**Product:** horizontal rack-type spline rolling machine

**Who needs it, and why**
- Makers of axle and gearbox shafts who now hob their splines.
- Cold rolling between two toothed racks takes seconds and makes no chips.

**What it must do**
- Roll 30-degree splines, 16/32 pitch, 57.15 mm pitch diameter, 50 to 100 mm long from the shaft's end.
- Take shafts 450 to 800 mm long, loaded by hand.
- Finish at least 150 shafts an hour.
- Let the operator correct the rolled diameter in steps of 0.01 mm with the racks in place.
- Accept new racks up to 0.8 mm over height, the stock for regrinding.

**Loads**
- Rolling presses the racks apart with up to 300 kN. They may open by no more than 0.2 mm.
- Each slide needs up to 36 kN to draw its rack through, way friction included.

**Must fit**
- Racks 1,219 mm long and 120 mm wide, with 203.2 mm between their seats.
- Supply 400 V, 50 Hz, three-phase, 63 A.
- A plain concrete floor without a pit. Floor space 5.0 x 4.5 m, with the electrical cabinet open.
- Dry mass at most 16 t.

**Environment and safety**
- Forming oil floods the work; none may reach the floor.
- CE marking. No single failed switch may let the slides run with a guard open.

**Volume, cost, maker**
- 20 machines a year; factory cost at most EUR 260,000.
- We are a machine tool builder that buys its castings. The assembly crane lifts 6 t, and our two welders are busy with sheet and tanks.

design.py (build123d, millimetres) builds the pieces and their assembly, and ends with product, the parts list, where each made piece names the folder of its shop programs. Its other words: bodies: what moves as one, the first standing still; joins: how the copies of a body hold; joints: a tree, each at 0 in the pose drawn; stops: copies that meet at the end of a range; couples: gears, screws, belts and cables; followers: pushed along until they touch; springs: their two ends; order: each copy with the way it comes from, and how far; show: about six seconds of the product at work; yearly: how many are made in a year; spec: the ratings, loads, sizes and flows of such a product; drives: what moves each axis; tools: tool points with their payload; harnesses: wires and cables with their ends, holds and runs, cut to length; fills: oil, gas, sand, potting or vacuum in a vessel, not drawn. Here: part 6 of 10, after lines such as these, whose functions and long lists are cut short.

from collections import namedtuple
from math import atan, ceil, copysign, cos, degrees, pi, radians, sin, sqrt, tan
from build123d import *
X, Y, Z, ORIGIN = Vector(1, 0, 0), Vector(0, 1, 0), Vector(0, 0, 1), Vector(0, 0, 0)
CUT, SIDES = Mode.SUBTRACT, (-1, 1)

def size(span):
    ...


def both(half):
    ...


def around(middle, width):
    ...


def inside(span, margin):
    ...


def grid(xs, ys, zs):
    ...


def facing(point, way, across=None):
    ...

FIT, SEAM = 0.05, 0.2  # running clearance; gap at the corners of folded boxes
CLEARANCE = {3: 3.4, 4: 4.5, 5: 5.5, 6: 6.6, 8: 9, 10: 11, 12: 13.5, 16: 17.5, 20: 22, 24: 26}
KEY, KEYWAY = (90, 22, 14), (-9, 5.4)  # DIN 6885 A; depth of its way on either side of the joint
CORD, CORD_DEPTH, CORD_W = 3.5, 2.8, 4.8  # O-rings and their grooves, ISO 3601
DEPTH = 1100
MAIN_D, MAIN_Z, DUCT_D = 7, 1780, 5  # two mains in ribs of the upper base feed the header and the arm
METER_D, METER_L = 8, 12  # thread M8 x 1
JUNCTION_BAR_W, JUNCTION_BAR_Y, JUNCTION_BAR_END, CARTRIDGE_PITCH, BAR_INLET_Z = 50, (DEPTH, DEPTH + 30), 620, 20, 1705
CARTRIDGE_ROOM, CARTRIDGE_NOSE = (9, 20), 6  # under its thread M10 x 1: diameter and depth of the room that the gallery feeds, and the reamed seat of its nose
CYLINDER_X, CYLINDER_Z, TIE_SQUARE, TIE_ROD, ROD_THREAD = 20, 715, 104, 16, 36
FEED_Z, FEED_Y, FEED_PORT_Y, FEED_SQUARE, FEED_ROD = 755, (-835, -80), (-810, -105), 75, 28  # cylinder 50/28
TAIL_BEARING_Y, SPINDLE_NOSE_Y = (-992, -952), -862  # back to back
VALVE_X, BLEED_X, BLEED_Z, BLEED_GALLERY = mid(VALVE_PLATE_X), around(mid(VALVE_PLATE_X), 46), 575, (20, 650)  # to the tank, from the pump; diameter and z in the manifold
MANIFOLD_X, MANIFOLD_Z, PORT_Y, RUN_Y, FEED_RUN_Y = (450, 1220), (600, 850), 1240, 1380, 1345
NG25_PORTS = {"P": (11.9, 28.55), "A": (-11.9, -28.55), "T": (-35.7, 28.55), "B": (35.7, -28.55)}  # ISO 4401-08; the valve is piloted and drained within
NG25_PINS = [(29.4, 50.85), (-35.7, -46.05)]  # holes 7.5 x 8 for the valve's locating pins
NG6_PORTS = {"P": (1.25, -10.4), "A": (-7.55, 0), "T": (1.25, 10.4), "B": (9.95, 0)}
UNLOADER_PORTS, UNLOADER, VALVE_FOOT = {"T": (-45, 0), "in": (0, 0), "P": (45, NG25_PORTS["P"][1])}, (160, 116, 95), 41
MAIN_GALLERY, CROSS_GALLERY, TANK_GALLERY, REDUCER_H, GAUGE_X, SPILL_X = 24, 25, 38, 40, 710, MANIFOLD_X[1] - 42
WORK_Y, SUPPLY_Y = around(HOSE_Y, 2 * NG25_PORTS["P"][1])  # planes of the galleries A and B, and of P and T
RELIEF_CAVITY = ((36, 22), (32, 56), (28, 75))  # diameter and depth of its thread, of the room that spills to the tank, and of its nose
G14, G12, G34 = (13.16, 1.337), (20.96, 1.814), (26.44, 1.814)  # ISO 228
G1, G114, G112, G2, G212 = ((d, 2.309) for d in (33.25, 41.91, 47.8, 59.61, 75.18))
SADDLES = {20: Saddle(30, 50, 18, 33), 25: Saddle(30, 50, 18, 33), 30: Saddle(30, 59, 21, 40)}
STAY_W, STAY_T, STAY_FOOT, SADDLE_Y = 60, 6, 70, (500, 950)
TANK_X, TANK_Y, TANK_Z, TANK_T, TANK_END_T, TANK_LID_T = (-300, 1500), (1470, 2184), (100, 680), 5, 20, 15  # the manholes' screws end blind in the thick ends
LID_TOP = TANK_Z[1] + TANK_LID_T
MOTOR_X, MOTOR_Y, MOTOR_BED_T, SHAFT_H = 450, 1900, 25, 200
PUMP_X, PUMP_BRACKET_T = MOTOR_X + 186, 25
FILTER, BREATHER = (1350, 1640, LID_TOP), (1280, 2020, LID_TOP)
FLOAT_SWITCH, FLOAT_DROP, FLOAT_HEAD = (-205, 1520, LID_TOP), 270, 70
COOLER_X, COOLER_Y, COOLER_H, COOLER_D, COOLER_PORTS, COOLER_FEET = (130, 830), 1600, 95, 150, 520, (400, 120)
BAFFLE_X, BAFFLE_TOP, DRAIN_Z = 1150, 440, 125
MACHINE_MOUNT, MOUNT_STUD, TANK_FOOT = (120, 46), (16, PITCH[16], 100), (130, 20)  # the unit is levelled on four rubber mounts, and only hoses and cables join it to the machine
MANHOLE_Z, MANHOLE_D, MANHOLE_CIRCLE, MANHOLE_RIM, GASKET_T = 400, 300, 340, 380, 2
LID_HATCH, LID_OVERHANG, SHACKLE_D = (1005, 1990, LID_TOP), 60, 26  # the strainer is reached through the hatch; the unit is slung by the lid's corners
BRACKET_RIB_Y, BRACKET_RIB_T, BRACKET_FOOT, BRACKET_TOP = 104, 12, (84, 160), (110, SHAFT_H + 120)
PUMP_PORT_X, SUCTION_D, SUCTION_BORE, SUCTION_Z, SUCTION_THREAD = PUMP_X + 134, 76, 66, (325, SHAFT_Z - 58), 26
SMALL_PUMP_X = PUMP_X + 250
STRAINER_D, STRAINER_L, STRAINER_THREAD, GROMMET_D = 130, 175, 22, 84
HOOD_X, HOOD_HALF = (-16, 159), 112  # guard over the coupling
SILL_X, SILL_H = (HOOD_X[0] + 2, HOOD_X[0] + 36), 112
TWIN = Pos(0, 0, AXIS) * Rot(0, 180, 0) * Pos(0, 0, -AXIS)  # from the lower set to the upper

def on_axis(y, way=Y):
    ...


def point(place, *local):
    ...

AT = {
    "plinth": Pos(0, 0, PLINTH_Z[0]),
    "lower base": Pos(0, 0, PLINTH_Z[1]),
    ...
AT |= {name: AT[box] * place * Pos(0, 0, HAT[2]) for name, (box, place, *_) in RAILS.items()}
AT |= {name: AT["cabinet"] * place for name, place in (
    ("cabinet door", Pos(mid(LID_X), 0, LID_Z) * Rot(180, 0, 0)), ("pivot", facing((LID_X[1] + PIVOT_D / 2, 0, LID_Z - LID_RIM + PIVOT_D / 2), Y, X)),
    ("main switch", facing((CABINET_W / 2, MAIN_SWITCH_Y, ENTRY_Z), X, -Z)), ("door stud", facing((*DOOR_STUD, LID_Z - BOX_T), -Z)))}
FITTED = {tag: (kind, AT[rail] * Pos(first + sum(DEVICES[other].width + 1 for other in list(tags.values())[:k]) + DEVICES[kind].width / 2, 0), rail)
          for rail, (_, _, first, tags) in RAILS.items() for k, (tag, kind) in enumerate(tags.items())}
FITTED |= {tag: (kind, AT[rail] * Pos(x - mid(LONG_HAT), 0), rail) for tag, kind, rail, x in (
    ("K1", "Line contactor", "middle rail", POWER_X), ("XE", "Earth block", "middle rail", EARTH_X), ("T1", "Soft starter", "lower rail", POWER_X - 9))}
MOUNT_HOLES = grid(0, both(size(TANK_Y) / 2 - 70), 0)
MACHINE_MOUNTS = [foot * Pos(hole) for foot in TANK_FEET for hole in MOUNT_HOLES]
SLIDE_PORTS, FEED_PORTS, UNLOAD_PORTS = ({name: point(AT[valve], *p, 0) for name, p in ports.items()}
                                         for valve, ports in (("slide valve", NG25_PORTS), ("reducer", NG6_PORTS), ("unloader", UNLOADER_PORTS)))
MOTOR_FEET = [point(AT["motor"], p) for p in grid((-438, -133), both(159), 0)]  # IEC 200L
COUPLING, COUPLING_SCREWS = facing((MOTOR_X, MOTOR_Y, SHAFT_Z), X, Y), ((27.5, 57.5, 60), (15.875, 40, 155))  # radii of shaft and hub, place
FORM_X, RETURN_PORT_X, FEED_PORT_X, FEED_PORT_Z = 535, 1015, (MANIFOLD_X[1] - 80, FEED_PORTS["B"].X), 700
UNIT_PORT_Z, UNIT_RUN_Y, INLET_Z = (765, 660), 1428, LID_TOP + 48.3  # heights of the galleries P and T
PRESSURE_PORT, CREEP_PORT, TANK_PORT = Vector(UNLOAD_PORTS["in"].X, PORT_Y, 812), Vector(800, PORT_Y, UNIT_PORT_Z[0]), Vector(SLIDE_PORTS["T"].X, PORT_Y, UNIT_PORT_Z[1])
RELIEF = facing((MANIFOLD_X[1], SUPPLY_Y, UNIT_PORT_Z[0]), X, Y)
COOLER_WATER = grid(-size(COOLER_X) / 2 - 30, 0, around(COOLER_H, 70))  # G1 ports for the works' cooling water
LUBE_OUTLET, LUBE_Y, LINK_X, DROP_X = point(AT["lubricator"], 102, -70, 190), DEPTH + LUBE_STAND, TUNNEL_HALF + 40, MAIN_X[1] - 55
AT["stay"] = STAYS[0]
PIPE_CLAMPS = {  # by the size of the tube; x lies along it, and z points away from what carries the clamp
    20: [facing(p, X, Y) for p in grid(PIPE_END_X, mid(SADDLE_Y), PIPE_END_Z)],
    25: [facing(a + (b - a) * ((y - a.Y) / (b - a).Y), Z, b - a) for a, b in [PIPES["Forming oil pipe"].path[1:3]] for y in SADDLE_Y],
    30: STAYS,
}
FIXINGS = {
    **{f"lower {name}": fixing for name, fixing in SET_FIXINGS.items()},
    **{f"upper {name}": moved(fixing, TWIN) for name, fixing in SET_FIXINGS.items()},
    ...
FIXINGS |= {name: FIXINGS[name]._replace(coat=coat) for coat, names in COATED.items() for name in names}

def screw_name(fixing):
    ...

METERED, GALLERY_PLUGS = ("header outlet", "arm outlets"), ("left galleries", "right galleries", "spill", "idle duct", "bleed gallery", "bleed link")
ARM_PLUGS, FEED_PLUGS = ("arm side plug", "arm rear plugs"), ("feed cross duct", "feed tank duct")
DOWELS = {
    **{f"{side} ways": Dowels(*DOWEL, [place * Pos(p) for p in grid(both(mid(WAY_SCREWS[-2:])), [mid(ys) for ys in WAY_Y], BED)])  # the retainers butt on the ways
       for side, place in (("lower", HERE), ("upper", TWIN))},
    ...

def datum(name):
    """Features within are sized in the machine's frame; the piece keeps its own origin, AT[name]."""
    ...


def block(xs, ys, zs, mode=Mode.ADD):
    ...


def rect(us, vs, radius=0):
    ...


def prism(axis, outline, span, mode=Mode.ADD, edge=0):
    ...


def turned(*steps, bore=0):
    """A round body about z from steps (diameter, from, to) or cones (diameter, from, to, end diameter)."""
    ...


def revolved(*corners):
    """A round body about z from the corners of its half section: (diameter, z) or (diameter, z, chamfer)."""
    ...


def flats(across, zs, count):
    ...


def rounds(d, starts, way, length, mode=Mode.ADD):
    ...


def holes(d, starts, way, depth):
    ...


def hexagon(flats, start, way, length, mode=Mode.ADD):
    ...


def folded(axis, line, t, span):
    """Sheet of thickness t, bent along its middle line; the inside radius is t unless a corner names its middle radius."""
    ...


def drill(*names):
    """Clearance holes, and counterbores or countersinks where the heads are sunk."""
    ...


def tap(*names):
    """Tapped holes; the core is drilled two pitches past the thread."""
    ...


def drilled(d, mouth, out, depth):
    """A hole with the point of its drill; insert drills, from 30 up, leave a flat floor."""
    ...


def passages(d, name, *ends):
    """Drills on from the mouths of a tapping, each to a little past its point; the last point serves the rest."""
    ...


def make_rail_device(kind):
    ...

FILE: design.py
def make_manifold():
    """P and T run along the block behind its rear face, A and B behind the wall; the relief valve's nose shuts P, and it spills down to T."""
    top, (pressure, tank), (bleed_d, bleed_z) = MANIFOLD_Z[1], UNIT_PORT_Z, BLEED_GALLERY
    with BuildPart() as manifold, datum("manifold"):
        block(MANIFOLD_X, (DEPTH, PORT_Y), MANIFOLD_Z)
        for ports, d, work in ((SLIDE_PORTS, SLIDE_VALVE_PORT, CYLINDER_Z), (FEED_PORTS, FEED_VALVE_PORT, FEED_PORT_Z)):
            for name, mouth in ports.items():
                drilled(d, mouth, Z, top - {"P": pressure, "T": tank}.get(name, work) + 1)
        for name, mouth in UNLOAD_PORTS.items():
            drilled(SLIDE_VALVE_PORT, mouth, Z, top - {"P": pressure, "T": tank}.get(name, PRESSURE_PORT.Z) + 1)
        for spot in NG25_PINS:
            drilled(7.5, point(AT["slide valve"], *spot, 0), Z, 8)
        for d, depth in RELIEF_CAVITY[1:]:
            holes(d, [RELIEF.position], -X, depth)
        passages(MAIN_GALLERY, "relief", SLIDE_PORTS["P"] + 3 * X)
        passages(MAIN_GALLERY, "right galleries", *[SLIDE_PORTS["B"] + 3 * X] * 2, UNLOAD_PORTS["T"])
        passages(TANK_GALLERY, "tank gallery", UNLOAD_PORTS["T"] + 18 * X)
        passages(MAIN_GALLERY, "idle duct", UNLOAD_PORTS["T"])
        passages(MAIN_GALLERY, "left galleries", SLIDE_PORTS["A"] - 3 * X)
        passages(CROSS_GALLERY, "line ports", WORK_Y * Y)
        passages(22, "spill", pressure * Z)
        passages(30, "pressure port", UNLOAD_PORTS["in"] - (SLIDE_VALVE_PORT / 2 - 1) * Y)
        passages(14, "creep port", SUPPLY_Y * Y)
        passages(46, "tank port", (SUPPLY_Y - TANK_GALLERY / 2) * Y)
        passages(12, "feed ports", FEED_PORTS["A"] - 3 * Y)
        passages(8, "feed cross duct", FEED_PORTS["A"] - 2 * X)
        passages(8, "feed tank duct", FEED_PORTS["T"] - 2 * Y)
        drilled(bleed_d + 2, UNLOAD_PORTS["in"], Z, top - bleed_z + bleed_d / 2 + 1)  # the large section's oil goes on to the setting valves
        passages(bleed_d, "bleed gallery", UNLOAD_PORTS["in"] + bleed_d / 2 * X)
        passages(bleed_d - 2, "bleed link", UNLOAD_PORTS["in"] - 4 * Y)
        passages(bleed_d - 2, "bleed ports", (bleed_z - 4) * Z)
        passages(DUCT_D, "gauge", SUPPLY_Y * Y)
        drill("manifold")
        tap("slide valve", "unloader", "feed valve", "line ports", "pressure port", "creep port", "tank port", "tank gallery", "feed ports", "gauge", "relief",
            "bleed ports", "manifold eye", *GALLERY_PLUGS, *FEED_PLUGS)
    return manifold.part


def make_relief_valve():
    (thread, thread_l), (room, room_l), (nose, nose_l) = RELIEF_CAVITY
    with BuildPart() as valve:
        turned((nose, 2 - nose_l, -room_l), (room - 8, -room_l, 2 - thread_l), (thread, 2 - thread_l, 0), (22, 0, 50), (SLIDE_VALVE_COIL, 50, 104), (12, 104, 130))
        hexagon(41, ORIGIN, Z, 34)
        block(both(15), (18, 60), around(77, 30))  # plug
    return valve.part


def make_unloading_valve():
    length, width, height = UNLOADER
    with BuildPart() as valve:  # main stage and check in the body; the pilot with its setting screw, and the venting solenoid, stand on it
        prism("z", rect(both(length / 2), both(width / 2), 6), (0, height))
        block(both(35), both(24), (height, height + 46))
        hexagon(24, (35, 0, height + 23), X, 16)
        rounds(SLIDE_VALVE_COIL, [(0, 24, height + 23)], Y, 54)
        block(both(15), around(51, 30), (height + 41, height + 83))  # plug
        holes(SLIDE_VALVE_PORT, [(*p, 0) for p in UNLOADER_PORTS.values()], Z, 30)
        with datum("unloader"):
            drill("unloader")
    return valve.part


def make_reducer():
    with BuildPart() as valve:
        block(both(38), both(FEED_VALVE_W / 2), (0, REDUCER_H))
        hexagon(22, (-38, 0, REDUCER_H / 2), -X, 12)
        rounds(11, [(-38, 0, REDUCER_H / 2)], -X, 65)
        holes(FEED_VALVE_PORT - 1, [(*p, 0) for p in NG6_PORTS.values()], Z, REDUCER_H)
        with datum("reducer"):
            drill("feed valve")
    return valve.part


def make_pressure_gauge():
    with BuildPart() as gauge:
        turned((G14[0], -12, 14), (63, 14, 40), (68, 40, 46))
        hexagon(14, ORIGIN, Z, 12)
        holes(58, [46 * Z], -Z, 2)
    return gauge.part


def make_pipe_stay():
    y, z = DEPTH - RUN_Y + STAY_T / 2, -SADDLES[30].height - STAY_T / 2
    with BuildPart() as stay:  # about the pipe that it carries
        folded("x", [(y, -STAY_FOOT - 30), (y, z, 2 * STAY_T), (SADDLES[30].length / 2 + 4, z)], STAY_T, both(STAY_W / 2))
        with datum("stay"):
            drill("stays")
            tap("pipe clamp 1")
    return stay.part


def make_clamp_half(d, fixing):
    width, length, height, _ = SADDLES[d]
    with BuildPart() as half:
        prism("z", rect(both(width / 2), both(length / 2), 3), (0, height))
        holes(d, [-width * X], X, 2 * width)
        with Locations(PIPE_CLAMPS[d][0].inverse()):
            drill(fixing)
    return half.part


# ---------------------------------------------------------------- Hydraulic unit

def make_tank_shell():
    (front, rear), floor = inside(TANK_Y, TANK_T / 2), TANK_Z[0] + TANK_T / 2
    with BuildPart() as shell, datum("tank"):
        folded("x", [(front, TANK_Z[1]), (front, floor), (rear, floor), (rear, TANK_Z[1])], TANK_T, TANK_X)
        holes(12, [point(AT["level gauge"], 0, y, 0) for y in both(127)], -Y, TANK_T)
    return shell.part


def make_tank_end():
    with BuildPart() as end, datum("tank end"):
        prism("x", rect(inside(TANK_Y, -10), (MACHINE_MOUNT[1] + TANK_FOOT[1], TANK_Z[1])), (TANK_X[1], TANK_X[1] + TANK_END_T))
        holes(MANHOLE_D, [AT["manhole"].position], -X, TANK_END_T)
        tap("right manhole", "tank drain")
    return end.part


def make_tank_baffle():
    half, height, notch = size(TANK_Y) / 2 - TANK_T, BAFFLE_TOP - TANK_Z[0], 60
    with BuildPart() as baffle:  # the oil that comes back passes over it; its clipped corners let the tank drain
        prism("x", [(notch - half, 0), (half - notch, 0), (half, notch), (half, height), (-half, height), (-half, notch)], (0, TANK_T))
    return baffle.part


def make_manhole_disc(zs, bore=0):
    with BuildPart() as disc:
        turned((MANHOLE_RIM, *zs), bore=bore)
        with datum("manhole"):
            drill("right manhole")
    return disc.part


def make_tank_cover():
    return make_manhole_disc((GASKET_T, GASKET_T + TANK_T))


def make_tank_gasket():
    return make_manhole_disc((0, GASKET_T), MANHOLE_D)


def make_tank_lid():
    with BuildPart() as lid, datum("tank lid"):
        prism("z", rect(inside(TANK_X, -TANK_END_T - LID_OVERHANG), inside(TANK_Y, -10), 10), (TANK_Z[1], LID_TOP))
        holes(SHACKLE_D, grid(inside(TANK_X, -TANK_END_T - LID_OVERHANG / 2), inside(TANK_Y, 25), LID_TOP), -Z, TANK_LID_T)
        holes(MANHOLE_D, [LID_HATCH], -Z, TANK_LID_T)
        holes(174, [FILTER], -Z, TANK_LID_T)
        holes(GROMMET_D, [(PUMP_PORT_X, MOTOR_Y, LID_TOP)], -Z, TANK_LID_T)
        tap("filter", "breather", "float switch", "cooler", "lid hatch", "tie mounts")
    return lid.part


def make_tank_foot():
    width, t = TANK_FOOT
    with BuildPart() as foot:
        prism("z", rect((45 - width, 45), both(size(TANK_Y) / 2 + 20), 12), (0, t))
        holes(CLEARANCE[MOUNT_STUD[0]], MOUNT_HOLES, Z, t)
    return foot.part


def make_machine_mount():
    (d, height), (stud, _, length) = MACHINE_MOUNT, MOUNT_STUD
    with BuildPart() as mount:  # in one with its rubber pad
        turned((d - 8, -height, 8 - height), (d, 8 - height, -16), (d, -16, 0, 0.6 * d), (stud, 0, length))
        flats(11, (length - 12, length), 4)
    return mount.part


def make_motor_bed():
    with BuildPart() as bed:
        prism("z", rect((-490, PUMP_X - MOTOR_X + 88), both(205), 10), (0, MOTOR_BED_T))
        with datum("motor bed"):
            tap("motor studs", "pump bracket", "coupling guard", "sill")
    return bed.part


def make_pump_bracket():
    t, (_, foot), (half, top) = PUMP_BRACKET_T, BRACKET_FOOT, BRACKET_TOP
    with BuildPart() as bracket:
        prism("x", [(-foot, t), (foot, t), (half, top, 8), (-half, top, 8)], (-t, 0))
        holes(VANE_PUMP_SPIGOT + FIT, [(0, 0, SHAFT_H)], -X, t)  # SAE C mount
        with datum("pump bracket"):
            drill("pump")
    return bracket.part


def make_pump_bracket_foot():
    with BuildPart() as foot:
        prism("z", rect((-PUMP_BRACKET_T, BRACKET_FOOT[0]), both(BRACKET_FOOT[1] + 10), 10), (0, PUMP_BRACKET_T))
        with datum("pump bracket"):
            drill("pump bracket")
    return foot.part


def make_pump_bracket_rib():
    t, toe, top = PUMP_BRACKET_T, BRACKET_FOOT[0] - 10, SHAFT_H - 40
    with BuildPart() as rib:
        prism("y", [(12, t), (toe, t), (toe, t + 12), (12, top), (0, top), (0, t + 12)], both(BRACKET_RIB_T / 2))
    return rib.part


def make_oil_cooler():
    half, axis = size(COOLER_X) / 2, COOLER_H * Z
    with BuildPart() as cooler:
        with Locations(facing(axis, X)):
            turned((COOLER_D + 20, -half, 40 - half), (COOLER_D, 40 - half, half - 40), (COOLER_D + 20, half - 40, half))
        for x in both(COOLER_FEET[0] / 2):
            block(around(x, 40), both(COOLER_FEET[1] / 2 + 32), (0, 6))
            block(around(x, 6), both(COOLER_FEET[1] / 2 - 10), (0, COOLER_H))
        oil = grid(both(COOLER_PORTS / 2), 0, 2 * COOLER_H)
        rounds(78, oil, -Z, COOLER_H)
        rounds(42, COOLER_WATER, X, 30)
        holes(G2[0], oil, -Z, 26)
        holes(G1[0], COOLER_WATER, X, 20)
        holes(46, oil, -Z, COOLER_H)
        holes(COOLER_D / 2, [axis + (45 - half) * X], X, 2 * half - 90)  # the oil's way round the tubes
        with datum("cooler"):
            drill("cooler")
    return cooler.part


def make_coupling():
    gap = PUMP_X - MOTOR_X
    with BuildPart() as coupling:  # z = 0 is the motor shaft's shoulder, the keyways lie toward y
        turned((115, 30, 95), (122, 95, 135), (80, 135, gap - 15))
        holes(MOTOR_D, [ORIGIN], Z, MOTOR_E + 2)
        holes(VANE_PUMP_D, [ORIGIN], Z, gap)
        block(both(MOTOR_F / 2), (0, MOTOR_GA - MOTOR_D / 2 + 0.3), (0, MOTOR_E + 2), CUT)
        block(both(VANE_PUMP_KEY / 2), (0, VANE_PUMP_D / 2 + 4), (MOTOR_E, gap), CUT)
        holes(8, [z * Z for *_, z in COUPLING_SCREWS], -Y, 60)
    return coupling.part


def make_coupling_guard():
    with BuildPart() as guard:  # the motor's shield and the pump's bracket shut its ends
        with Locations(facing(SHAFT_H * Z, X, -Z)):
            turned((2 * HOOD_HALF + 2, *HOOD_X), bore=2 * HOOD_HALF - 2)
        block(HOOD_X, both(2 * HOOD_HALF), (0, SHAFT_H), CUT)
        for s in SIDES:
            folded("x", [(s * (HOOD_HALF + 28), 1), (s * HOOD_HALF, 1), (s * HOOD_HALF, SHAFT_H)], 2, HOOD_X)
        with datum("motor"):
            drill("coupling guard")
    return guard.part


def make_guard_sill():
    with BuildPart() as sill:  # shuts the guard under the motor's shield
        folded("y", [(SILL_X[0], SILL_H), (SILL_X[0], 1), (SILL_X[1], 1)], 2, both(HOOD_HALF - 6))
        with datum("motor"):
            drill("sill")
    return sill.part


def make_suction_pipe():
    length, end = size(SUCTION_Z), SUCTION_THREAD + 6
    with BuildPart() as suction:  # G2 1/2 at both ends
        revolved((SUCTION_BORE, 0), (G212[0], 0, 1.5), (G212[0], end), (SUCTION_D, end + 2), (SUCTION_D, length - end - 2),
                 (G212[0], length - end), (G212[0], length, 1.5), (SUCTION_BORE, length))
    return suction.part


def make_suction_strainer():
    d, length = STRAINER_D, STRAINER_L
    with BuildPart() as strainer:  # z = 0 is the end of the pipe; the mesh over its windows is left off
        turned((d, -length, 8 - length), (d - 4, 8 - length, -12), (d, -12, 0))
        hexagon(90, ORIGIN, Z, STRAINER_THREAD)
        holes(G212[0], [-2 * Z], Z, STRAINER_THREAD + 2)
        holes(d - 8, [-2 * Z], -Z, length - 4)
        with Locations((0, 0, -length / 2)), PolarLocations(d / 2, 16):
            Box(12, 16, length - 36, mode=CUT)
    return strainer.part


def make_suction_grommet():
    with BuildPart() as grommet:  # z = 0 is the top of the lid
        turned((GROMMET_D - 2, -TANK_LID_T - 5, -TANK_LID_T, GROMMET_D + 1.5), (GROMMET_D, -TANK_LID_T, 0), (GROMMET_D + 6, 0, 6), bore=SUCTION_D - 0.6)
    return grommet.part


def make_float_switch():
    with BuildPart() as switch:
        turned((8, -FLOAT_DROP, 8 - FLOAT_DROP), (28, 8 - FLOAT_DROP, 38 - FLOAT_DROP), (8, 38 - FLOAT_DROP, -14), (G1[0], -14, 0), (36, 0, 36))
        hexagon(46, ORIGIN, Z, 14)
        prism("z", rect(both(14), both(14), 3), (36, FLOAT_HEAD))  # plug
    return switch.part


def make_breather():
    with BuildPart() as breather:
        turned((G112[0], -15, 0), (56, 0, 16), (80, 16, 52), (80, 52, 60, 64))
        holes(38, [(0, 0, -15)], Z, 55)
    return breather.part


def in_one(*parts):
    """A bought unit whose parts never come apart."""
    with BuildPart() as unit:
        add(parts)
    return unit.part


# ---------------------------------------------------------------- Standard parts

SCREW_HEADS = {4: (7, 3), 5: (8.5, 4), 6: (10, 5), 8: (13, 6), 10: (16, 8), 12: (18, 10), 16: (24, 14), 20: (30, 17), 24: (36, 19)}  # ISO 4762
BUTTON_HEADS = {3: (5.7, 1.65, 2), 4: (7.6, 2.2, 2.5), 5: (9.5, 2.75, 3), 6: (10.5, 3.3, 4)}  # ISO 7380


def make_screw(standard, d, length):
    with BuildPart() as screw:
        if standard == "ISO4762":
            (head, key), height = SCREW_HEADS[d], d
            turned((d, -length, 0), (head, 0, 0.9 * d), (head, 0.9 * d, d, head - 0.2 * d))
        elif standard == "ISO10642":
            turned((d, -length, -0.62 * d), (d, -0.62 * d, 0, 2.24 * d))
            hexagon(0.625 * d, ORIGIN, -Z, 0.4 * d, CUT)
            return screw.part
        else:
            head, height, key = BUTTON_HEADS[d]
            turned((d, -length, 0), (head, 0, 0.3 * height), (head, 0.3 * height, height, 0.5 * head))
        hexagon(key, (0, 0, height), -Z, 0.55 * height, CUT)
    return screw.part


def make_set_screw(d, length, key):
    with BuildPart() as screw:
        turned((d, -length, 0))
        hexagon(key, ORIGIN, -Z, min(key, length / 2), CUT)
    return screw.part


def make_nut(d, flats, height):
    with BuildPart() as nut:
        hexagon(flats, ORIGIN, Z, height)
        holes(d, [ORIGIN], Z, height)
    return nut.part


def make_toothed_washer(bore, outside, t):
    with BuildPart() as washer:  # pressed flat
        turned((outside, 0, t), bore=bore)
        with PolarLocations(outside / 2, 8):
            Box((outside - bore) / 2, outside / 7, 2 * t, mode=CUT)
    return washer.part


def make_levelling_screw():
    with BuildPart() as screw:
        turned((30, -90, 0))
        hexagon(46, ORIGIN, Z, 18.7)
    return screw.part


def make_pin(d, zs):
    with BuildPart() as pin:
        turned((d, *zs))
    return pin.part


def make_dowel(d, zs):
    with BuildPart() as pin:  # ISO 2338
        revolved((0, 0), (d, 0, d / 10), (d, size(zs), d / 10), (0, size(zs)))
    return pin.part


def make_spring_pin(d, length):
    with BuildPart() as pin:  # ISO 8752, as fitted
        revolved((0.6 * d, 0), (d, 0, 0.4), (d, length, 0.4), (0.6 * d, length))
        block(both(0.06 * d), (0, d), (0, length), CUT)
    return pin.part


def make_key():
    with BuildPart() as key:
        prism("z", rect(both(KEY[0] / 2), both(KEY[1] / 2), KEY[1] / 2), (0, KEY[2]))
        chamfer(key.edges().group_by(Axis.Z)[0] + key.edges().group_by(Axis.Z)[-1], 0.7)
    return key.part


def make_o_ring(bore, cord=CORD):
    with BuildPart() as ring:
        Torus((bore + cord) / 2, cord / 2)
    return ring.part


def make_metering_unit():
    with BuildPart() as unit:  # screen, metering pin and sprung check lie in its bore
        turned((METER_D, 0.5 - METER_L, -0.5), bore=1.5)
        holes(3, [ORIGIN], -Z, 4)
        block(both(METER_D), both(0.5), (-1.5, 0), CUT)
    return unit.part


def make_metering_cartridge():
    tip, gallery = 1 - size(JUNCTION_BAR_Y), LUBE_Y - JUNCTION_BAR_Y[1]
    with BuildPart() as cartridge:  # in one with the seals of its head and nose
        turned((CARTRIDGE_NOSE - 1, tip, tip + 1, CARTRIDGE_NOSE), (CARTRIDGE_NOSE, tip + 1, -8), (10, -8, 0), (14, 0, 6))
        hexagon(5, 6 * Z, -Z, 4, CUT)
        holes(2, [tip * Z], Z, gallery - tip)
        holes(3, [(-CARTRIDGE_NOSE, 0, gallery)], X, 2 * CARTRIDGE_NOSE)
    return cartridge.part


def make_eye_bolt():
    with BuildPart() as eye:  # DIN 580 M30
        turned((30, -45, 0), (65, 0, 8), (65, 8, 22, 36))
        with Locations(Pos(0, 0, 55) * Rot(90, 0, 0)):
            Torus(42, 12)
    return eye.part


# ---------------------------------------------------------------- Bought units, to their catalogue sizes

TAIL_BEARING_BORE = 20  # bore
TAIL_BEARING_OD = 47  # outside diameter
TAIL_BEARING_B = 14  # width
TAIL_BEARING_R = 1  # corner radius, smallest
TAIL_BEARING_BALL = 8.37  # ball diameter
TAIL_BEARING_N = 10  # balls


def make_tail_bearing_outer_ring():
    mean = (TAIL_BEARING_BORE + TAIL_BEARING_OD) / 4
    with BuildPart() as ring:
        with BuildSketch(Plane.XZ):  # a high shoulder at the back, relieved at the front
            Polygon((mean + 0.2 * TAIL_BEARING_BALL, 0), (TAIL_BEARING_OD / 2, 0), (TAIL_BEARING_OD / 2, TAIL_BEARING_B), (mean + 0.47 * TAIL_BEARING_BALL, TAIL_BEARING_B), (mean + 0.47 * TAIL_BEARING_BALL, TAIL_BEARING_B / 2), (mean + 0.2 * TAIL_BEARING_BALL, TAIL_BEARING_B / 2), align=None)
            with Locations((mean, TAIL_BEARING_B / 2)):
                Circle(0.52 * TAIL_BEARING_BALL, mode=Mode.SUBTRACT)
        revolve(axis=Axis.Z)
        chamfer(ring.edges().filter_by(GeomType.CIRCLE).group_by(SortBy.RADIUS)[-1], TAIL_BEARING_R)
    return ring.part


def make_tail_bearing_inner_ring():
    mean = (TAIL_BEARING_BORE + TAIL_BEARING_OD) / 4
    with BuildPart() as ring:
        with BuildSketch(Plane.XZ):
            Polygon((TAIL_BEARING_BORE / 2, 0), (mean - 0.3 * TAIL_BEARING_BALL, 0), (mean - 0.3 * TAIL_BEARING_BALL, TAIL_BEARING_B), (TAIL_BEARING_BORE / 2, TAIL_BEARING_B), align=None)
            with Locations((mean, TAIL_BEARING_B / 2)):  # the cage
                Rectangle(0.24 * TAIL_BEARING_BALL, 0.86 * TAIL_BEARING_B)
        revolve(axis=Axis.Z)
        chamfer(ring.edges().filter_by(GeomType.CIRCLE).group_by(SortBy.RADIUS)[0], TAIL_BEARING_R)
        with Locations((0, 0, TAIL_BEARING_B / 2)):
            with PolarLocations(mean, TAIL_BEARING_N):
                Sphere(TAIL_BEARING_BALL / 2)
    return ring.part


THRUST_BORE = 20  # bore of the shaft washer
THRUST_SEAT = 20.02  # the shaft under it
THRUST_OD = 35  # outside diameter of the housing washer
THRUST_H = 10  # height
THRUST_HB = 21  # bore of the housing washer, clear of the shaft
THRUST_R = 0.3  # smallest corner radius of the washers
THRUST_BALL = 5.556  # ball diameter
THRUST_N = 13  # balls


def thrust_washer(bore, outside, bed=0):
    with BuildPart() as washer:
        Cylinder(outside / 2, (THRUST_H - 0.55 * THRUST_BALL) / 2, align=(Align.CENTER, Align.CENTER, Align.MIN))
        Cylinder(bore / 2, THRUST_H, mode=Mode.SUBTRACT)
        fillet(washer.edges().filter_by(GeomType.CIRCLE).group_by(Axis.Z)[0], THRUST_R)
        with Locations((0, 0, THRUST_H / 2 + 0.02 * THRUST_BALL - 0.02 + bed)):
            Torus((THRUST_BORE + THRUST_OD) / 4, 0.52 * THRUST_BALL, mode=Mode.SUBTRACT)  # the groove that the balls run in
    return washer.part


def make_thrust_housing_washer():
    return thrust_washer(THRUST_HB, THRUST_OD)


def make_thrust_shaft_washer():
    mean, washer = (THRUST_BORE + THRUST_OD) / 4, thrust_washer(THRUST_BORE, THRUST_OD - SEAM, SEAM)
    with BuildPart() as turning:  # in one with the balls and their cage
        add(Location((0, 0, THRUST_H), (180, 0, 0)) * washer)
        with Locations((0, 0, THRUST_H / 2)):
            Cylinder(mean + 0.58 * THRUST_BALL, 0.35 * THRUST_BALL)
            Cylinder(mean - 0.58 * THRUST_BALL, 0.35 * THRUST_BALL, mode=Mode.SUBTRACT)
            with PolarLocations(mean, THRUST_N):
                Sphere(THRUST_BALL / 2)
    return turning.part


MOTOR_H = 200  # shaft height
MOTOR_A = 318  # foot holes' spacing across the shaft
MOTOR_B = 305  # foot holes' spacing along the shaft
MOTOR_C = 133  # shaft's shoulder to the first foot holes
MOTOR_K = 18.5  # foot holes
MOTOR_HA = 25  # foot thickness
MOTOR_D = 55  # shaft diameter
MOTOR_E = 110  # shaft length from its shoulder
MOTOR_F = 16  # key width
MOTOR_GA = 59  # shaft's underside to the key's top
MOTOR_KEY = 100  # key length
MOTOR_TAP = 20  # centre thread in the shaft's end
MOTOR_AC = 397  # housing diameter over the fins
MOTOR_LB = 660  # length behind the shaft's shoulder
MOTOR_AD = 305  # axis to the top of the terminal box
MOTOR_BOX = 210  # terminal box width and length


def motor_helper(part):
    return part.moved(Plane(origin=(0, 0, MOTOR_H), x_dir=(0, 1, 0), z_dir=(1, 0, 0)).location)  # drawn upright, then laid on its feet


def make_motor_housing():
    front, back = -0.14 * MOTOR_AC, -MOTOR_LB + 0.4 * MOTOR_AC  # the finned part
    with BuildPart() as housing:
        with Locations((0, 0, front)):
            Cylinder(MOTOR_AC * 0.44, front - back, align=(Align.CENTER, Align.CENTER, Align.MAX))
            Cylinder(MOTOR_AC * 0.48, MOTOR_AC * 0.12, align=(Align.CENTER, Align.CENTER, Align.MAX))  # front shield
            Cylinder(MOTOR_AC * 0.46, MOTOR_AC * 0.09, align=(Align.CENTER, Align.CENTER, Align.MIN))
            Cylinder(MOTOR_AC * 0.2, -front - 1, align=(Align.CENTER, Align.CENTER, Align.MIN))  # bearing seat
        long = MOTOR_B + 3 * MOTOR_K
        with Locations((0, -MOTOR_H, -MOTOR_C - MOTOR_B / 2)):
            with Locations((MOTOR_A / 2 + 1.4 * MOTOR_K, 0, 0)):
                Box(MOTOR_A / 2 + 1.4 * MOTOR_K - 0.26 * MOTOR_AC, MOTOR_HA, long, align=(Align.MAX, Align.MIN, Align.CENTER))  # feet
            with Locations((-MOTOR_A / 2 - 1.4 * MOTOR_K, 0, 0)):
                Box(MOTOR_A / 2 + 1.4 * MOTOR_K - 0.26 * MOTOR_AC, MOTOR_HA, long, align=(Align.MIN, Align.MIN, Align.CENTER))
            with Locations((0.3 * MOTOR_AC, 0, 0), (-0.3 * MOTOR_AC, 0, 0)):
                Box(0.08 * MOTOR_AC, MOTOR_H - 0.25 * MOTOR_AC, long, align=(Align.CENTER, Align.MIN, Align.CENTER))
        with Locations(*[Location((x, -MOTOR_H, z), (90, 0, 0)) for x in (-MOTOR_A / 2, MOTOR_A / 2) for z in (-MOTOR_C, -MOTOR_C - MOTOR_B)]):
            Cylinder(MOTOR_K / 2, 3 * MOTOR_HA, mode=Mode.SUBTRACT)
        with Locations((0, MOTOR_AD - 1, front - MOTOR_BOX * 0.62)):
            Box(MOTOR_BOX, MOTOR_AD - MOTOR_AC * 0.4, MOTOR_BOX, align=(Align.CENTER, Align.MAX, Align.CENTER))  # terminal box
        with Locations((0, MOTOR_AD - 4, front - MOTOR_BOX * 0.62)):
            Box(MOTOR_BOX + 4, 8, MOTOR_BOX + 4)  # its lid
            with GridLocations(MOTOR_BOX - 10, 0.1, 2, 1):
                with Locations((0, 4, MOTOR_BOX / 2 - 5), (0, 4, 5 - MOTOR_BOX / 2)):
                    Box(6, 2, 6, mode=Mode.SUBTRACT)  # screws, sunk
        with Locations(Location((MOTOR_BOX / 2, (MOTOR_AD + MOTOR_AC / 2) / 2 - 4, front - MOTOR_BOX * 0.62), (0, 90, 0))):
            Cylinder(MOTOR_AD * 0.08, 6)  # cable entry, plugged
        Cylinder(MOTOR_D / 2 + 0.1, 3 * MOTOR_LB, mode=Mode.SUBTRACT)
        with Locations((0, 0, (front + back) / 2)):
            Cylinder(0.22 * MOTOR_AC + 0.5, (front - back) / 2 + 6, mode=Mode.SUBTRACT)  # the rotor's room
        with BuildSketch(Plane.XY.offset(front)):
            with PolarLocations(MOTOR_AC * 0.45, 36):
                Rectangle(MOTOR_AC * 0.1, MOTOR_AC * 0.018)
        extrude(amount=back - front)  # cooling fins
    return motor_helper(housing.part)


def make_motor_cowl():
    with BuildPart() as cowl:
        with Locations((0, 0, -MOTOR_LB)):
            Cylinder(MOTOR_AC / 2, MOTOR_AC * 0.4, align=(Align.CENTER, Align.CENTER, Align.MIN))
        fillet(cowl.edges().group_by(Axis.Z)[0], MOTOR_AC * 0.05)
        with Locations((0, 0, 3 - MOTOR_LB)):
            Cylinder(MOTOR_AC * 0.47, MOTOR_AC, align=(Align.CENTER, Align.CENTER, Align.MIN), mode=Mode.SUBTRACT)
        with BuildSketch(Plane.XY.offset(-MOTOR_LB)):
            for k in (0.36, 0.3, 0.24, 0.18, 0.12):
                Circle(MOTOR_AC * (k + 0.018))
                Circle(MOTOR_AC * (k - 0.018), mode=Mode.SUBTRACT)
            with PolarLocations(0, 3):
                Rectangle(MOTOR_AC, MOTOR_AC * 0.04, mode=Mode.SUBTRACT)  # spokes
        extrude(amount=4, mode=Mode.SUBTRACT)  # air grille
    return motor_helper(cowl.part)


def make_motor_shaft():
    with BuildPart() as shaft:
        with Locations((0, 0, MOTOR_E)):
            Cylinder(MOTOR_D / 2, MOTOR_E + MOTOR_LB - 0.1 * MOTOR_AC, align=(Align.CENTER, Align.CENTER, Align.MAX))
        chamfer(shaft.edges().group_by(Axis.Z)[-1], MOTOR_D * 0.05)
        with Locations((0, MOTOR_GA - MOTOR_D / 2, MOTOR_E / 2)):
            Box(MOTOR_F, MOTOR_D / 2, MOTOR_KEY, align=(Align.CENTER, Align.MAX, Align.CENTER))  # key
        with Locations((0, 0, MOTOR_E)):
            Cylinder(MOTOR_TAP / 2, 4 * MOTOR_TAP, mode=Mode.SUBTRACT)
        with Locations((0, 0, 0.13 * MOTOR_AC - MOTOR_LB / 2)):
            Cylinder(0.22 * MOTOR_AC, MOTOR_LB / 2 - 0.27 * MOTOR_AC)  # rotor
        with Locations((0, 0, -MOTOR_LB + 0.2 * MOTOR_AC)):
            Cylinder(MOTOR_AC * 0.1, MOTOR_AC * 0.16)  # fan
            with PolarLocations(MOTOR_AC * 0.22, 7):
                Box(MOTOR_AC * 0.28, 3, MOTOR_AC * 0.16)
    return motor_helper(shaft.part)


VANE_PUMP_SPIGOT = 127  # pilot diameter
VANE_PUMP_SP = 12.7  # pilot height
VANE_PUMP_BOLTS = [[90.5, 0], [-90.5, 0]]  # flange bolts, x and y
VANE_PUMP_HOLE = 17.5  # bolt hole or slot width
VANE_PUMP_FT = 18  # flange thickness
VANE_PUMP_NECK = 26  # room for the nuts behind the flange
VANE_PUMP_D = 31.75  # shaft diameter
VANE_PUMP_E = 56  # shaft end from the flange face
VANE_PUMP_KEY = 7.94  # key width
VANE_PUMP_BW = 160  # body width at the ports
VANE_PUMP_BH = 160  # body height
VANE_PUMP_OFF = 0  # middle of the body and ports from the shaft, along x
VANE_PUMP_L = 286  # length behind the flange face
VANE_PUMP_ZP = 134  # ports behind the flange face
VANE_PUMP_IN = G212[0]  # suction port
VANE_PUMP_OUT = G114[0]  # pressure port

def make_vane_pump_housing():
    high = (Align.CENTER, Align.CENTER, Align.MAX)
    with BuildPart() as housing:
        with BuildSketch(Plane.XY.offset(-VANE_PUMP_FT)):  # flange
            with Locations(*[(x, y) for x, y in VANE_PUMP_BOLTS]):
                Circle(VANE_PUMP_HOLE * 1.15)
            Circle(VANE_PUMP_SPIGOT / 2 + 4)
            make_hull()
        extrude(amount=VANE_PUMP_FT)
        Cylinder(VANE_PUMP_SPIGOT / 2, VANE_PUMP_SP, align=(Align.CENTER, Align.CENTER, Align.MIN))
        Cylinder(VANE_PUMP_SPIGOT / 2 - 2, VANE_PUMP_FT + VANE_PUMP_NECK, align=high)
        with Locations((0, 0, -VANE_PUMP_FT - VANE_PUMP_NECK)):
            Box(VANE_PUMP_BH, VANE_PUMP_BW, VANE_PUMP_L - VANE_PUMP_FT - VANE_PUMP_NECK, align=high)
        chamfer(housing.edges().filter_by(Axis.Z).group_by(SortBy.LENGTH)[-1], VANE_PUMP_BW * 0.15)
        with Locations(*[(x, y, 0) for x, y in VANE_PUMP_BOLTS]):
            Cylinder(VANE_PUMP_HOLE / 2, VANE_PUMP_FT, align=high, mode=Mode.SUBTRACT)
        for s, d in ((-1, VANE_PUMP_IN), (1, VANE_PUMP_OUT)):
            with Locations(Location((VANE_PUMP_OFF, s * VANE_PUMP_BW / 2, -VANE_PUMP_ZP), (90, 0, 0))):
                Cylinder(d / 2, VANE_PUMP_BW * 0.3, mode=Mode.SUBTRACT)
        holes(G12[0], [(VANE_PUMP_OFF, VANE_PUMP_BW / 2, PUMP_X - SMALL_PUMP_X)], -Y, 16)  # outlet of the small section
        with Locations((0, 0, VANE_PUMP_SP)):
            Cylinder(VANE_PUMP_D / 2 + 0.1, VANE_PUMP_SP + VANE_PUMP_FT + 10, align=high, mode=Mode.SUBTRACT)
    return housing.part


def make_vane_pump_shaft():
    with BuildPart() as shaft:
        with Locations((0, 0, VANE_PUMP_E)):
            Cylinder(VANE_PUMP_D / 2, VANE_PUMP_E + VANE_PUMP_FT + 9.8, align=(Align.CENTER, Align.CENTER, Align.MAX))
        with Locations((0, VANE_PUMP_D / 2, (VANE_PUMP_E + VANE_PUMP_SP + 4) / 2)):
            Box(VANE_PUMP_KEY, VANE_PUMP_KEY * 0.9, VANE_PUMP_E - VANE_PUMP_SP - 8)  # key
    return shaft.part


SLIDE_VALVE_PORT = 25  # port diameter, most
SLIDE_VALVE_W = 118  # width
SLIDE_VALVE_LB = 195  # body length
SLIDE_VALVE_HB = 116  # body height
SLIDE_VALVE_CAP = 35  # end cap length
SLIDE_VALVE_PILOT = 46  # height of the pilot valve's body, 0 for none
SLIDE_VALVE_COIL = 45  # coil diameter
SLIDE_VALVE_CL = 74  # solenoid length
SLIDE_VALVE_SIDES = 2  # solenoids
SLIDE_VALVE_ZS = SLIDE_VALVE_HB + SLIDE_VALVE_PILOT / 2  # height of the solenoids' axis
SLIDE_VALVE_XS = 32.5  # from the middle to where a solenoid begins


def make_slide_valve_body():
    low = (Align.CENTER, Align.CENTER, Align.MIN)
    with BuildPart() as body:
        Box(SLIDE_VALVE_LB, SLIDE_VALVE_W, SLIDE_VALVE_HB, align=low)
        for s in (-1, 1) if SLIDE_VALVE_PILOT else (-1,) * (SLIDE_VALVE_SIDES == 1):
            with Locations(Location((s * (SLIDE_VALVE_LB + SLIDE_VALVE_CAP) / 2, 0, SLIDE_VALVE_HB / 2), (0, 90, 0))):
                Cylinder(SLIDE_VALVE_HB * 0.36, SLIDE_VALVE_CAP)  # end cap over the spring
        if SLIDE_VALVE_PILOT:
            with Locations((0, 0, SLIDE_VALVE_HB)):
                Box(65, 46, SLIDE_VALVE_PILOT, align=low)
        with datum("slide valve"):
            drill("slide valve")
        with Locations(*[(x, y, 0) for x, y in NG25_PORTS.values()]):
            Cylinder(SLIDE_VALVE_PORT / 2, SLIDE_VALVE_HB * 0.3, align=low, mode=Mode.SUBTRACT)
            Cylinder(SLIDE_VALVE_PORT / 2 + 1.2, 1.3, align=low, mode=Mode.SUBTRACT)  # O-ring seats
    return body.part


def make_slide_valve_solenoids():
    with BuildPart() as solenoids:
        for s in (1, -1)[:SLIDE_VALVE_SIDES]:
            with Locations(Location((s * SLIDE_VALVE_XS, 0, SLIDE_VALVE_ZS), (0, s * 90, 0))):
                Cylinder(SLIDE_VALVE_COIL / 2, SLIDE_VALVE_CL * 0.72, align=(Align.CENTER, Align.CENTER, Align.MIN))
                Cylinder(SLIDE_VALVE_COIL * 0.36, SLIDE_VALVE_CL, align=(Align.CENTER, Align.CENTER, Align.MIN))  # nut and hand override
            with Locations((s * (SLIDE_VALVE_XS + SLIDE_VALVE_CL * 0.36), 0, SLIDE_VALVE_ZS + SLIDE_VALVE_COIL / 2 - 4)):
                Box(30, 30, 42, align=(Align.CENTER, Align.CENTER, Align.MIN))  # plug
    return solenoids.part


FEED_VALVE_PORT = 7.5  # port diameter, most
FEED_VALVE_BOLTS = [[-20.25, 15.5, 5], [20.25, 16.25, 5], [20.25, -16.25, 5], [-20.25, -15.5, 5]]  # bolts: x, y and metric size
FEED_VALVE_W = 46  # width
FEED_VALVE_LB = 65  # body length
FEED_VALVE_HB = 46  # body height
FEED_VALVE_CAP = 6  # end cap length
FEED_VALVE_PILOT = 0  # height of the pilot valve's body, 0 for none
FEED_VALVE_COIL = 45  # coil diameter
FEED_VALVE_CL = 74  # solenoid length
FEED_VALVE_SIDES = 2  # solenoids
FEED_VALVE_ZS = 23.0  # height of the solenoids' axis
FEED_VALVE_XS = 32.5  # from the middle to where a solenoid begins


def make_feed_valve_body():
    low = (Align.CENTER, Align.CENTER, Align.MIN)
    with BuildPart() as body:
        Box(FEED_VALVE_LB, FEED_VALVE_W, FEED_VALVE_HB, align=low)
        for s in (-1, 1) if FEED_VALVE_PILOT else (-1,) * (FEED_VALVE_SIDES == 1):
            with Locations(Location((s * (FEED_VALVE_LB + FEED_VALVE_CAP) / 2, 0, FEED_VALVE_HB / 2), (0, 90, 0))):
                Cylinder(FEED_VALVE_HB * 0.36, FEED_VALVE_CAP)  # end cap over the spring
        if FEED_VALVE_PILOT:
            with Locations((0, 0, FEED_VALVE_HB)):
                Box(65, 46, FEED_VALVE_PILOT, align=low)
        for x, y, m in FEED_VALVE_BOLTS:
            with Locations((x, y, FEED_VALVE_HB)):
                CounterBoreHole(m / 2 + 0.3, m * 0.9, FEED_VALVE_HB * 0.25)
        with Locations(*[(x, y, 0) for x, y in NG6_PORTS.values()]):
            Cylinder(FEED_VALVE_PORT / 2, FEED_VALVE_HB * 0.3, align=low, mode=Mode.SUBTRACT)
            Cylinder(FEED_VALVE_PORT / 2 + 1.2, 1.3, align=low, mode=Mode.SUBTRACT)  # O-ring seats
    return body.part


def make_feed_valve_solenoids():
    with BuildPart() as solenoids:
        for s in (1, -1)[:FEED_VALVE_SIDES]:
            with Locations(Location((s * FEED_VALVE_XS, 0, FEED_VALVE_ZS), (0, s * 90, 0))):
                Cylinder(FEED_VALVE_COIL / 2, FEED_VALVE_CL * 0.72, align=(Align.CENTER, Align.CENTER, Align.MIN))
                Cylinder(FEED_VALVE_COIL * 0.36, FEED_VALVE_CL, align=(Align.CENTER, Align.CENTER, Align.MIN))  # nut and hand override
            with Locations((s * (FEED_VALVE_XS + FEED_VALVE_CL * 0.36), 0, FEED_VALVE_ZS + FEED_VALVE_COIL / 2 - 4)):
                Box(30, 30, 42, align=(Align.CENTER, Align.CENTER, Align.MIN))  # plug
    return solenoids.part


RETURN_FILTER_BOWL = 168  # bowl diameter
RETURN_FILTER_BL = 440  # bowl length under the seat
RETURN_FILTER_PCD = 220  # bolts apart, along y
RETURN_FILTER_HOLE = 10.5  # bolt hole
RETURN_FILTER_HEAD = 186  # head diameter
RETURN_FILTER_HH = 115  # height over the seat
RETURN_FILTER_PORT = G2[0]  # inlet, female pipe thread
RETURN_FILTER_REACH = 120  # axis to the inlet's face


def make_return_filter_filter():
    low = (Align.CENTER, Align.CENTER, Align.MIN)
    with BuildPart() as body:
        with BuildSketch():
            Circle(RETURN_FILTER_HEAD / 2)
            with Locations((0, RETURN_FILTER_PCD / 2), (0, -RETURN_FILTER_PCD / 2)):
                Circle(RETURN_FILTER_HOLE * 1.2)
            make_hull()
        extrude(amount=9)
        Cylinder(RETURN_FILTER_HEAD * 0.46, RETURN_FILTER_HH * 0.8, align=low)
        Cylinder(RETURN_FILTER_HEAD * 0.4, RETURN_FILTER_HH, align=low)  # cap
        with Locations(Location((0, 0, RETURN_FILTER_HH * 0.42), (0, 90, 0))):
            Cylinder(RETURN_FILTER_PORT / 2 + 5, RETURN_FILTER_REACH, align=low)
        with Locations(Location((RETURN_FILTER_REACH - 13, 0, RETURN_FILTER_HH * 0.42), (0, 90, 0))):
            Cylinder(RETURN_FILTER_PORT / 2, 26, mode=Mode.SUBTRACT)
        Cylinder(RETURN_FILTER_BOWL / 2, RETURN_FILTER_BL - 25, align=(Align.CENTER, Align.CENTER, Align.MAX))
        Cylinder(RETURN_FILTER_BOWL * 0.22, RETURN_FILTER_BL, align=(Align.CENTER, Align.CENTER, Align.MAX))  # outlet
        with Locations((0, RETURN_FILTER_PCD / 2, 9), (0, -RETURN_FILTER_PCD / 2, 9)):
            Hole(RETURN_FILTER_HOLE / 2)
    return body.part


COOLANT_PUMP_CUT = 100  # hole in the lid
COOLANT_PUMP_PCD = 115  # bolt circle, four holes at 45 degrees
COOLANT_PUMP_HOLE = 7  # bolt hole
COOLANT_PUMP_FD = 130  # flange diameter
COOLANT_PUMP_DEEP = 350  # immersion depth
COOLANT_PUMP_FOOT = 96  # impeller housing diameter
COOLANT_PUMP_MOTOR = 122  # motor diameter
COOLANT_PUMP_UP = 200  # height over the lid
COOLANT_PUMP_PORT = 26.44  # outlet, female pipe thread
COOLANT_PUMP_REACH = 70.0  # axis to the outlet's face


def make_coolant_pump_pump():
    low, high = (Align.CENTER, Align.CENTER, Align.MIN), (Align.CENTER, Align.CENTER, Align.MAX)
    z = 10 + COOLANT_PUMP_PORT / 2 + 6
    with BuildPart() as pump:
        Cylinder(COOLANT_PUMP_FD / 2, 10, align=low)
        Cylinder(COOLANT_PUMP_CUT * 0.36, 2 * z, align=low)
        with Locations((0, 0, 2 * z)):
            Cylinder(COOLANT_PUMP_MOTOR / 2, COOLANT_PUMP_UP - 2 * z, align=low)
        fillet(pump.edges().group_by(Axis.Z)[-1], 8)
        with Locations((0, -COOLANT_PUMP_MOTOR / 2 - 14, z + COOLANT_PUMP_UP / 2)):
            Box(64, 44, 64)  # terminal box
        with Locations(Location((0, 0, z), (0, 90, 0))):
            Cylinder(COOLANT_PUMP_PORT / 2 + 5, COOLANT_PUMP_REACH, align=low)
        with Locations(Location((COOLANT_PUMP_REACH - 7.5, 0, z), (0, 90, 0))):
            Cylinder(COOLANT_PUMP_PORT / 2, 15, mode=Mode.SUBTRACT)
        Cylinder(COOLANT_PUMP_CUT * 0.25, COOLANT_PUMP_DEEP, align=high)  # stem
        with Locations((0, 0, -COOLANT_PUMP_DEEP)):
            Cylinder(COOLANT_PUMP_FOOT / 2, COOLANT_PUMP_CUT * 0.4, align=low)
            with GridLocations(8, 8, 6, 6):
                Cylinder(2.5, 10, align=low, mode=Mode.SUBTRACT)  # screen of the intake
        with Locations((0, 0, 5)):
            with PolarLocations(COOLANT_PUMP_PCD / 2, 4, 45):
                Cylinder(COOLANT_PUMP_HOLE / 2, 10, mode=Mode.SUBTRACT)
    return pump.part


OIL_LEVEL_GAUGE_C = 254  # bolts apart
OIL_LEVEL_GAUGE_L = 286  # length
OIL_LEVEL_GAUGE_W = 35  # width
OIL_LEVEL_GAUGE_T = 22  # depth off the wall
OIL_LEVEL_GAUGE_BOLT = 12  # bolt thread
OIL_LEVEL_GAUGE_BL = 21  # bolt length behind the seat


def make_oil_level_gauge_gauge():
    with BuildPart() as gauge:
        Box(OIL_LEVEL_GAUGE_W, OIL_LEVEL_GAUGE_L, OIL_LEVEL_GAUGE_T - 5, align=(Align.CENTER, Align.CENTER, Align.MIN))
        fillet(gauge.edges().filter_by(Axis.Z), 8)
        with Locations((0, 0, OIL_LEVEL_GAUGE_T - 5)):
            Box(OIL_LEVEL_GAUGE_W * 0.5, OIL_LEVEL_GAUGE_C - 26, 4, mode=Mode.SUBTRACT)  # window
        with Locations((0, OIL_LEVEL_GAUGE_C / 2, 0), (0, -OIL_LEVEL_GAUGE_C / 2, 0)):
            Cylinder(OIL_LEVEL_GAUGE_BOLT / 2, OIL_LEVEL_GAUGE_BL, align=(Align.CENTER, Align.CENTER, Align.MAX))
        with BuildSketch(Plane.XY.offset(OIL_LEVEL_GAUGE_T - 5)):
            with Locations((0, OIL_LEVEL_GAUGE_C / 2), (0, -OIL_LEVEL_GAUGE_C / 2)):
                RegularPolygon(OIL_LEVEL_GAUGE_BOLT * 0.75, 6, major_radius=False)
        extrude(amount=5)
    return gauge.part


LUBE_PUMP_W = 240  # width over the lugs
LUBE_PUMP_DP = 140  # depth off the wall
LUBE_PUMP_H = 270  # height
LUBE_PUMP_TH = 150  # tank height
LUBE_PUMP_HX = 222  # screw holes apart
LUBE_PUMP_HOLE = 7  # screw hole


def make_lube_pump_pump():
    back = (Align.CENTER, Align.MAX, Align.MIN)
    with BuildPart() as pump:
        with Locations((0, -6, 0)):
            Box(LUBE_PUMP_W - 44, LUBE_PUMP_DP - 10, LUBE_PUMP_TH, align=back)  # tank
        fillet(pump.edges().filter_by(Axis.Z), 12)
        with Locations((0, 0, LUBE_PUMP_TH)):
            Box(LUBE_PUMP_W - 36, LUBE_PUMP_DP, 10, align=back)  # lid
            Box(LUBE_PUMP_W, 6, 24, align=back)  # lugs
        with Locations((LUBE_PUMP_W * 0.1, -8, LUBE_PUMP_TH + 10)):
            Box(LUBE_PUMP_W * 0.55, LUBE_PUMP_DP - 16, LUBE_PUMP_H - LUBE_PUMP_TH - 10, align=back)  # motor and timer
        with Locations((-LUBE_PUMP_W * 0.29, -LUBE_PUMP_DP / 2, LUBE_PUMP_TH + 10)):
            Cylinder(LUBE_PUMP_W * 0.08, 22, align=(Align.CENTER, Align.CENTER, Align.MIN))  # filler
        with Locations(Location((LUBE_PUMP_W * 0.375 + 5, -LUBE_PUMP_DP / 2, LUBE_PUMP_TH + 40), (0, 90, 0))):
            Cylinder(7, 14)  # outlet, M10 x 1
            with Locations((0, 0, 2)):
                Cylinder(5, 10, mode=Mode.SUBTRACT)
        with Locations(*[Location((s * LUBE_PUMP_HX / 2, -3, LUBE_PUMP_TH + 12), (90, 0, 0)) for s in (-1, 1)]):
            Cylinder(LUBE_PUMP_HOLE / 2, 6, mode=Mode.SUBTRACT)
    return pump.part


ROD_SEAL_ID = 50  # rod diameter
ROD_SEAL_OD = 60  # groove diameter
ROD_SEAL_H = 7  # height of the seal
ROD_SEAL_FREE = 0.6  # each lip stands out by this before fitting, and is drawn so


def make_rod_seal_seal():
    r, w = ROD_SEAL_ID / 2, (ROD_SEAL_OD - ROD_SEAL_ID) / 2
    m = r + w / 2
    with BuildPart() as seal:
        with BuildSketch(Plane.XZ):
            with BuildLine():  # heel, outer lip, the open U, inner lip; the flanks stand back behind the lips
                Polyline((m, 0.55 * ROD_SEAL_H), (m - 0.2 * w, ROD_SEAL_H), (r + 0.12 * w, ROD_SEAL_H), (r - ROD_SEAL_FREE, 0.82 * ROD_SEAL_H), (r + 0.05 * w, 0.4 * ROD_SEAL_H), (r + 0.02 * w, 0.06 * ROD_SEAL_H), (r + 0.07 * w, 0),
                         (r + 0.93 * w, 0), (r + 0.98 * w, 0.06 * ROD_SEAL_H), (r + 0.95 * w, 0.4 * ROD_SEAL_H), (r + w + ROD_SEAL_FREE, 0.82 * ROD_SEAL_H), (r + 0.88 * w, ROD_SEAL_H), (m + 0.2 * w, ROD_SEAL_H), (m, 0.55 * ROD_SEAL_H))
            make_face()
            fillet(vertices().sort_by(lambda v: abs(v.X - m) + abs(v.Z - 0.55 * ROD_SEAL_H))[0], 0.1 * w)
        revolve(axis=Axis.Z)
    return seal.part


# ---------------------------------------------------------------- Assembly

def copies(piece, places):
    return [place * piece for place in places]


def twins(*places):
    """Places in the lower set, then the same in the upper."""
    return [*places, *(TWIN * place for place in places)]


def pair(place, move):
    return [place, move * place]


def screws(name):
    fixings = [fixing for fixing in FIXINGS.values() if screw_name(fixing) == name]
    return copies(make_screw(*fixings[0][:3]), [seat for fixing in fixings for seat in fixing.seats])


def dowels(*names):
    d, zs, _ = DOWELS[names[0]]
    return copies(make_dowel(d, zs), [seat * Pos(0, 0, zs[0]) for name in names for seat in DOWELS[name].seats])


def clamp_halves(d, fixing):
    return copies(make_clamp_half(d, fixing), [place * Rot(turn, 0, 0) for place in PIPE_CLAMPS[d] for turn in (180, 0)])


def fitted(kind):
    return copies(make_rail_device(kind), [place for other, place, _ in FITTED.values() if other == kind])


TAIL_BEARINGS = [on_axis(TAIL_BEARING_Y[0] + TAIL_BEARING_B, -Y), on_axis(TAIL_BEARING_Y[1])]
COUPLING_LOCKS = [COUPLING * facing((0, -shaft - 25, z), -Y) for shaft, _, z in COUPLING_SCREWS]
UNIT_NUTS = [*(Pos(p + MOTOR_HA * Z) for p in MOTOR_FEET), *(AT["pump"] * facing((*p, -VANE_PUMP_FT), -Z) for p in VANE_PUMP_BOLTS),
             *(mount * Pos(0, 0, TANK_FOOT[1]) for mount in MACHINE_MOUNTS)]
FEED_CYLINDER_PORTS = [facing(p, X) for p in grid(FEED_SQUARE / 2, FEED_PORT_Y, FEED_Z)]
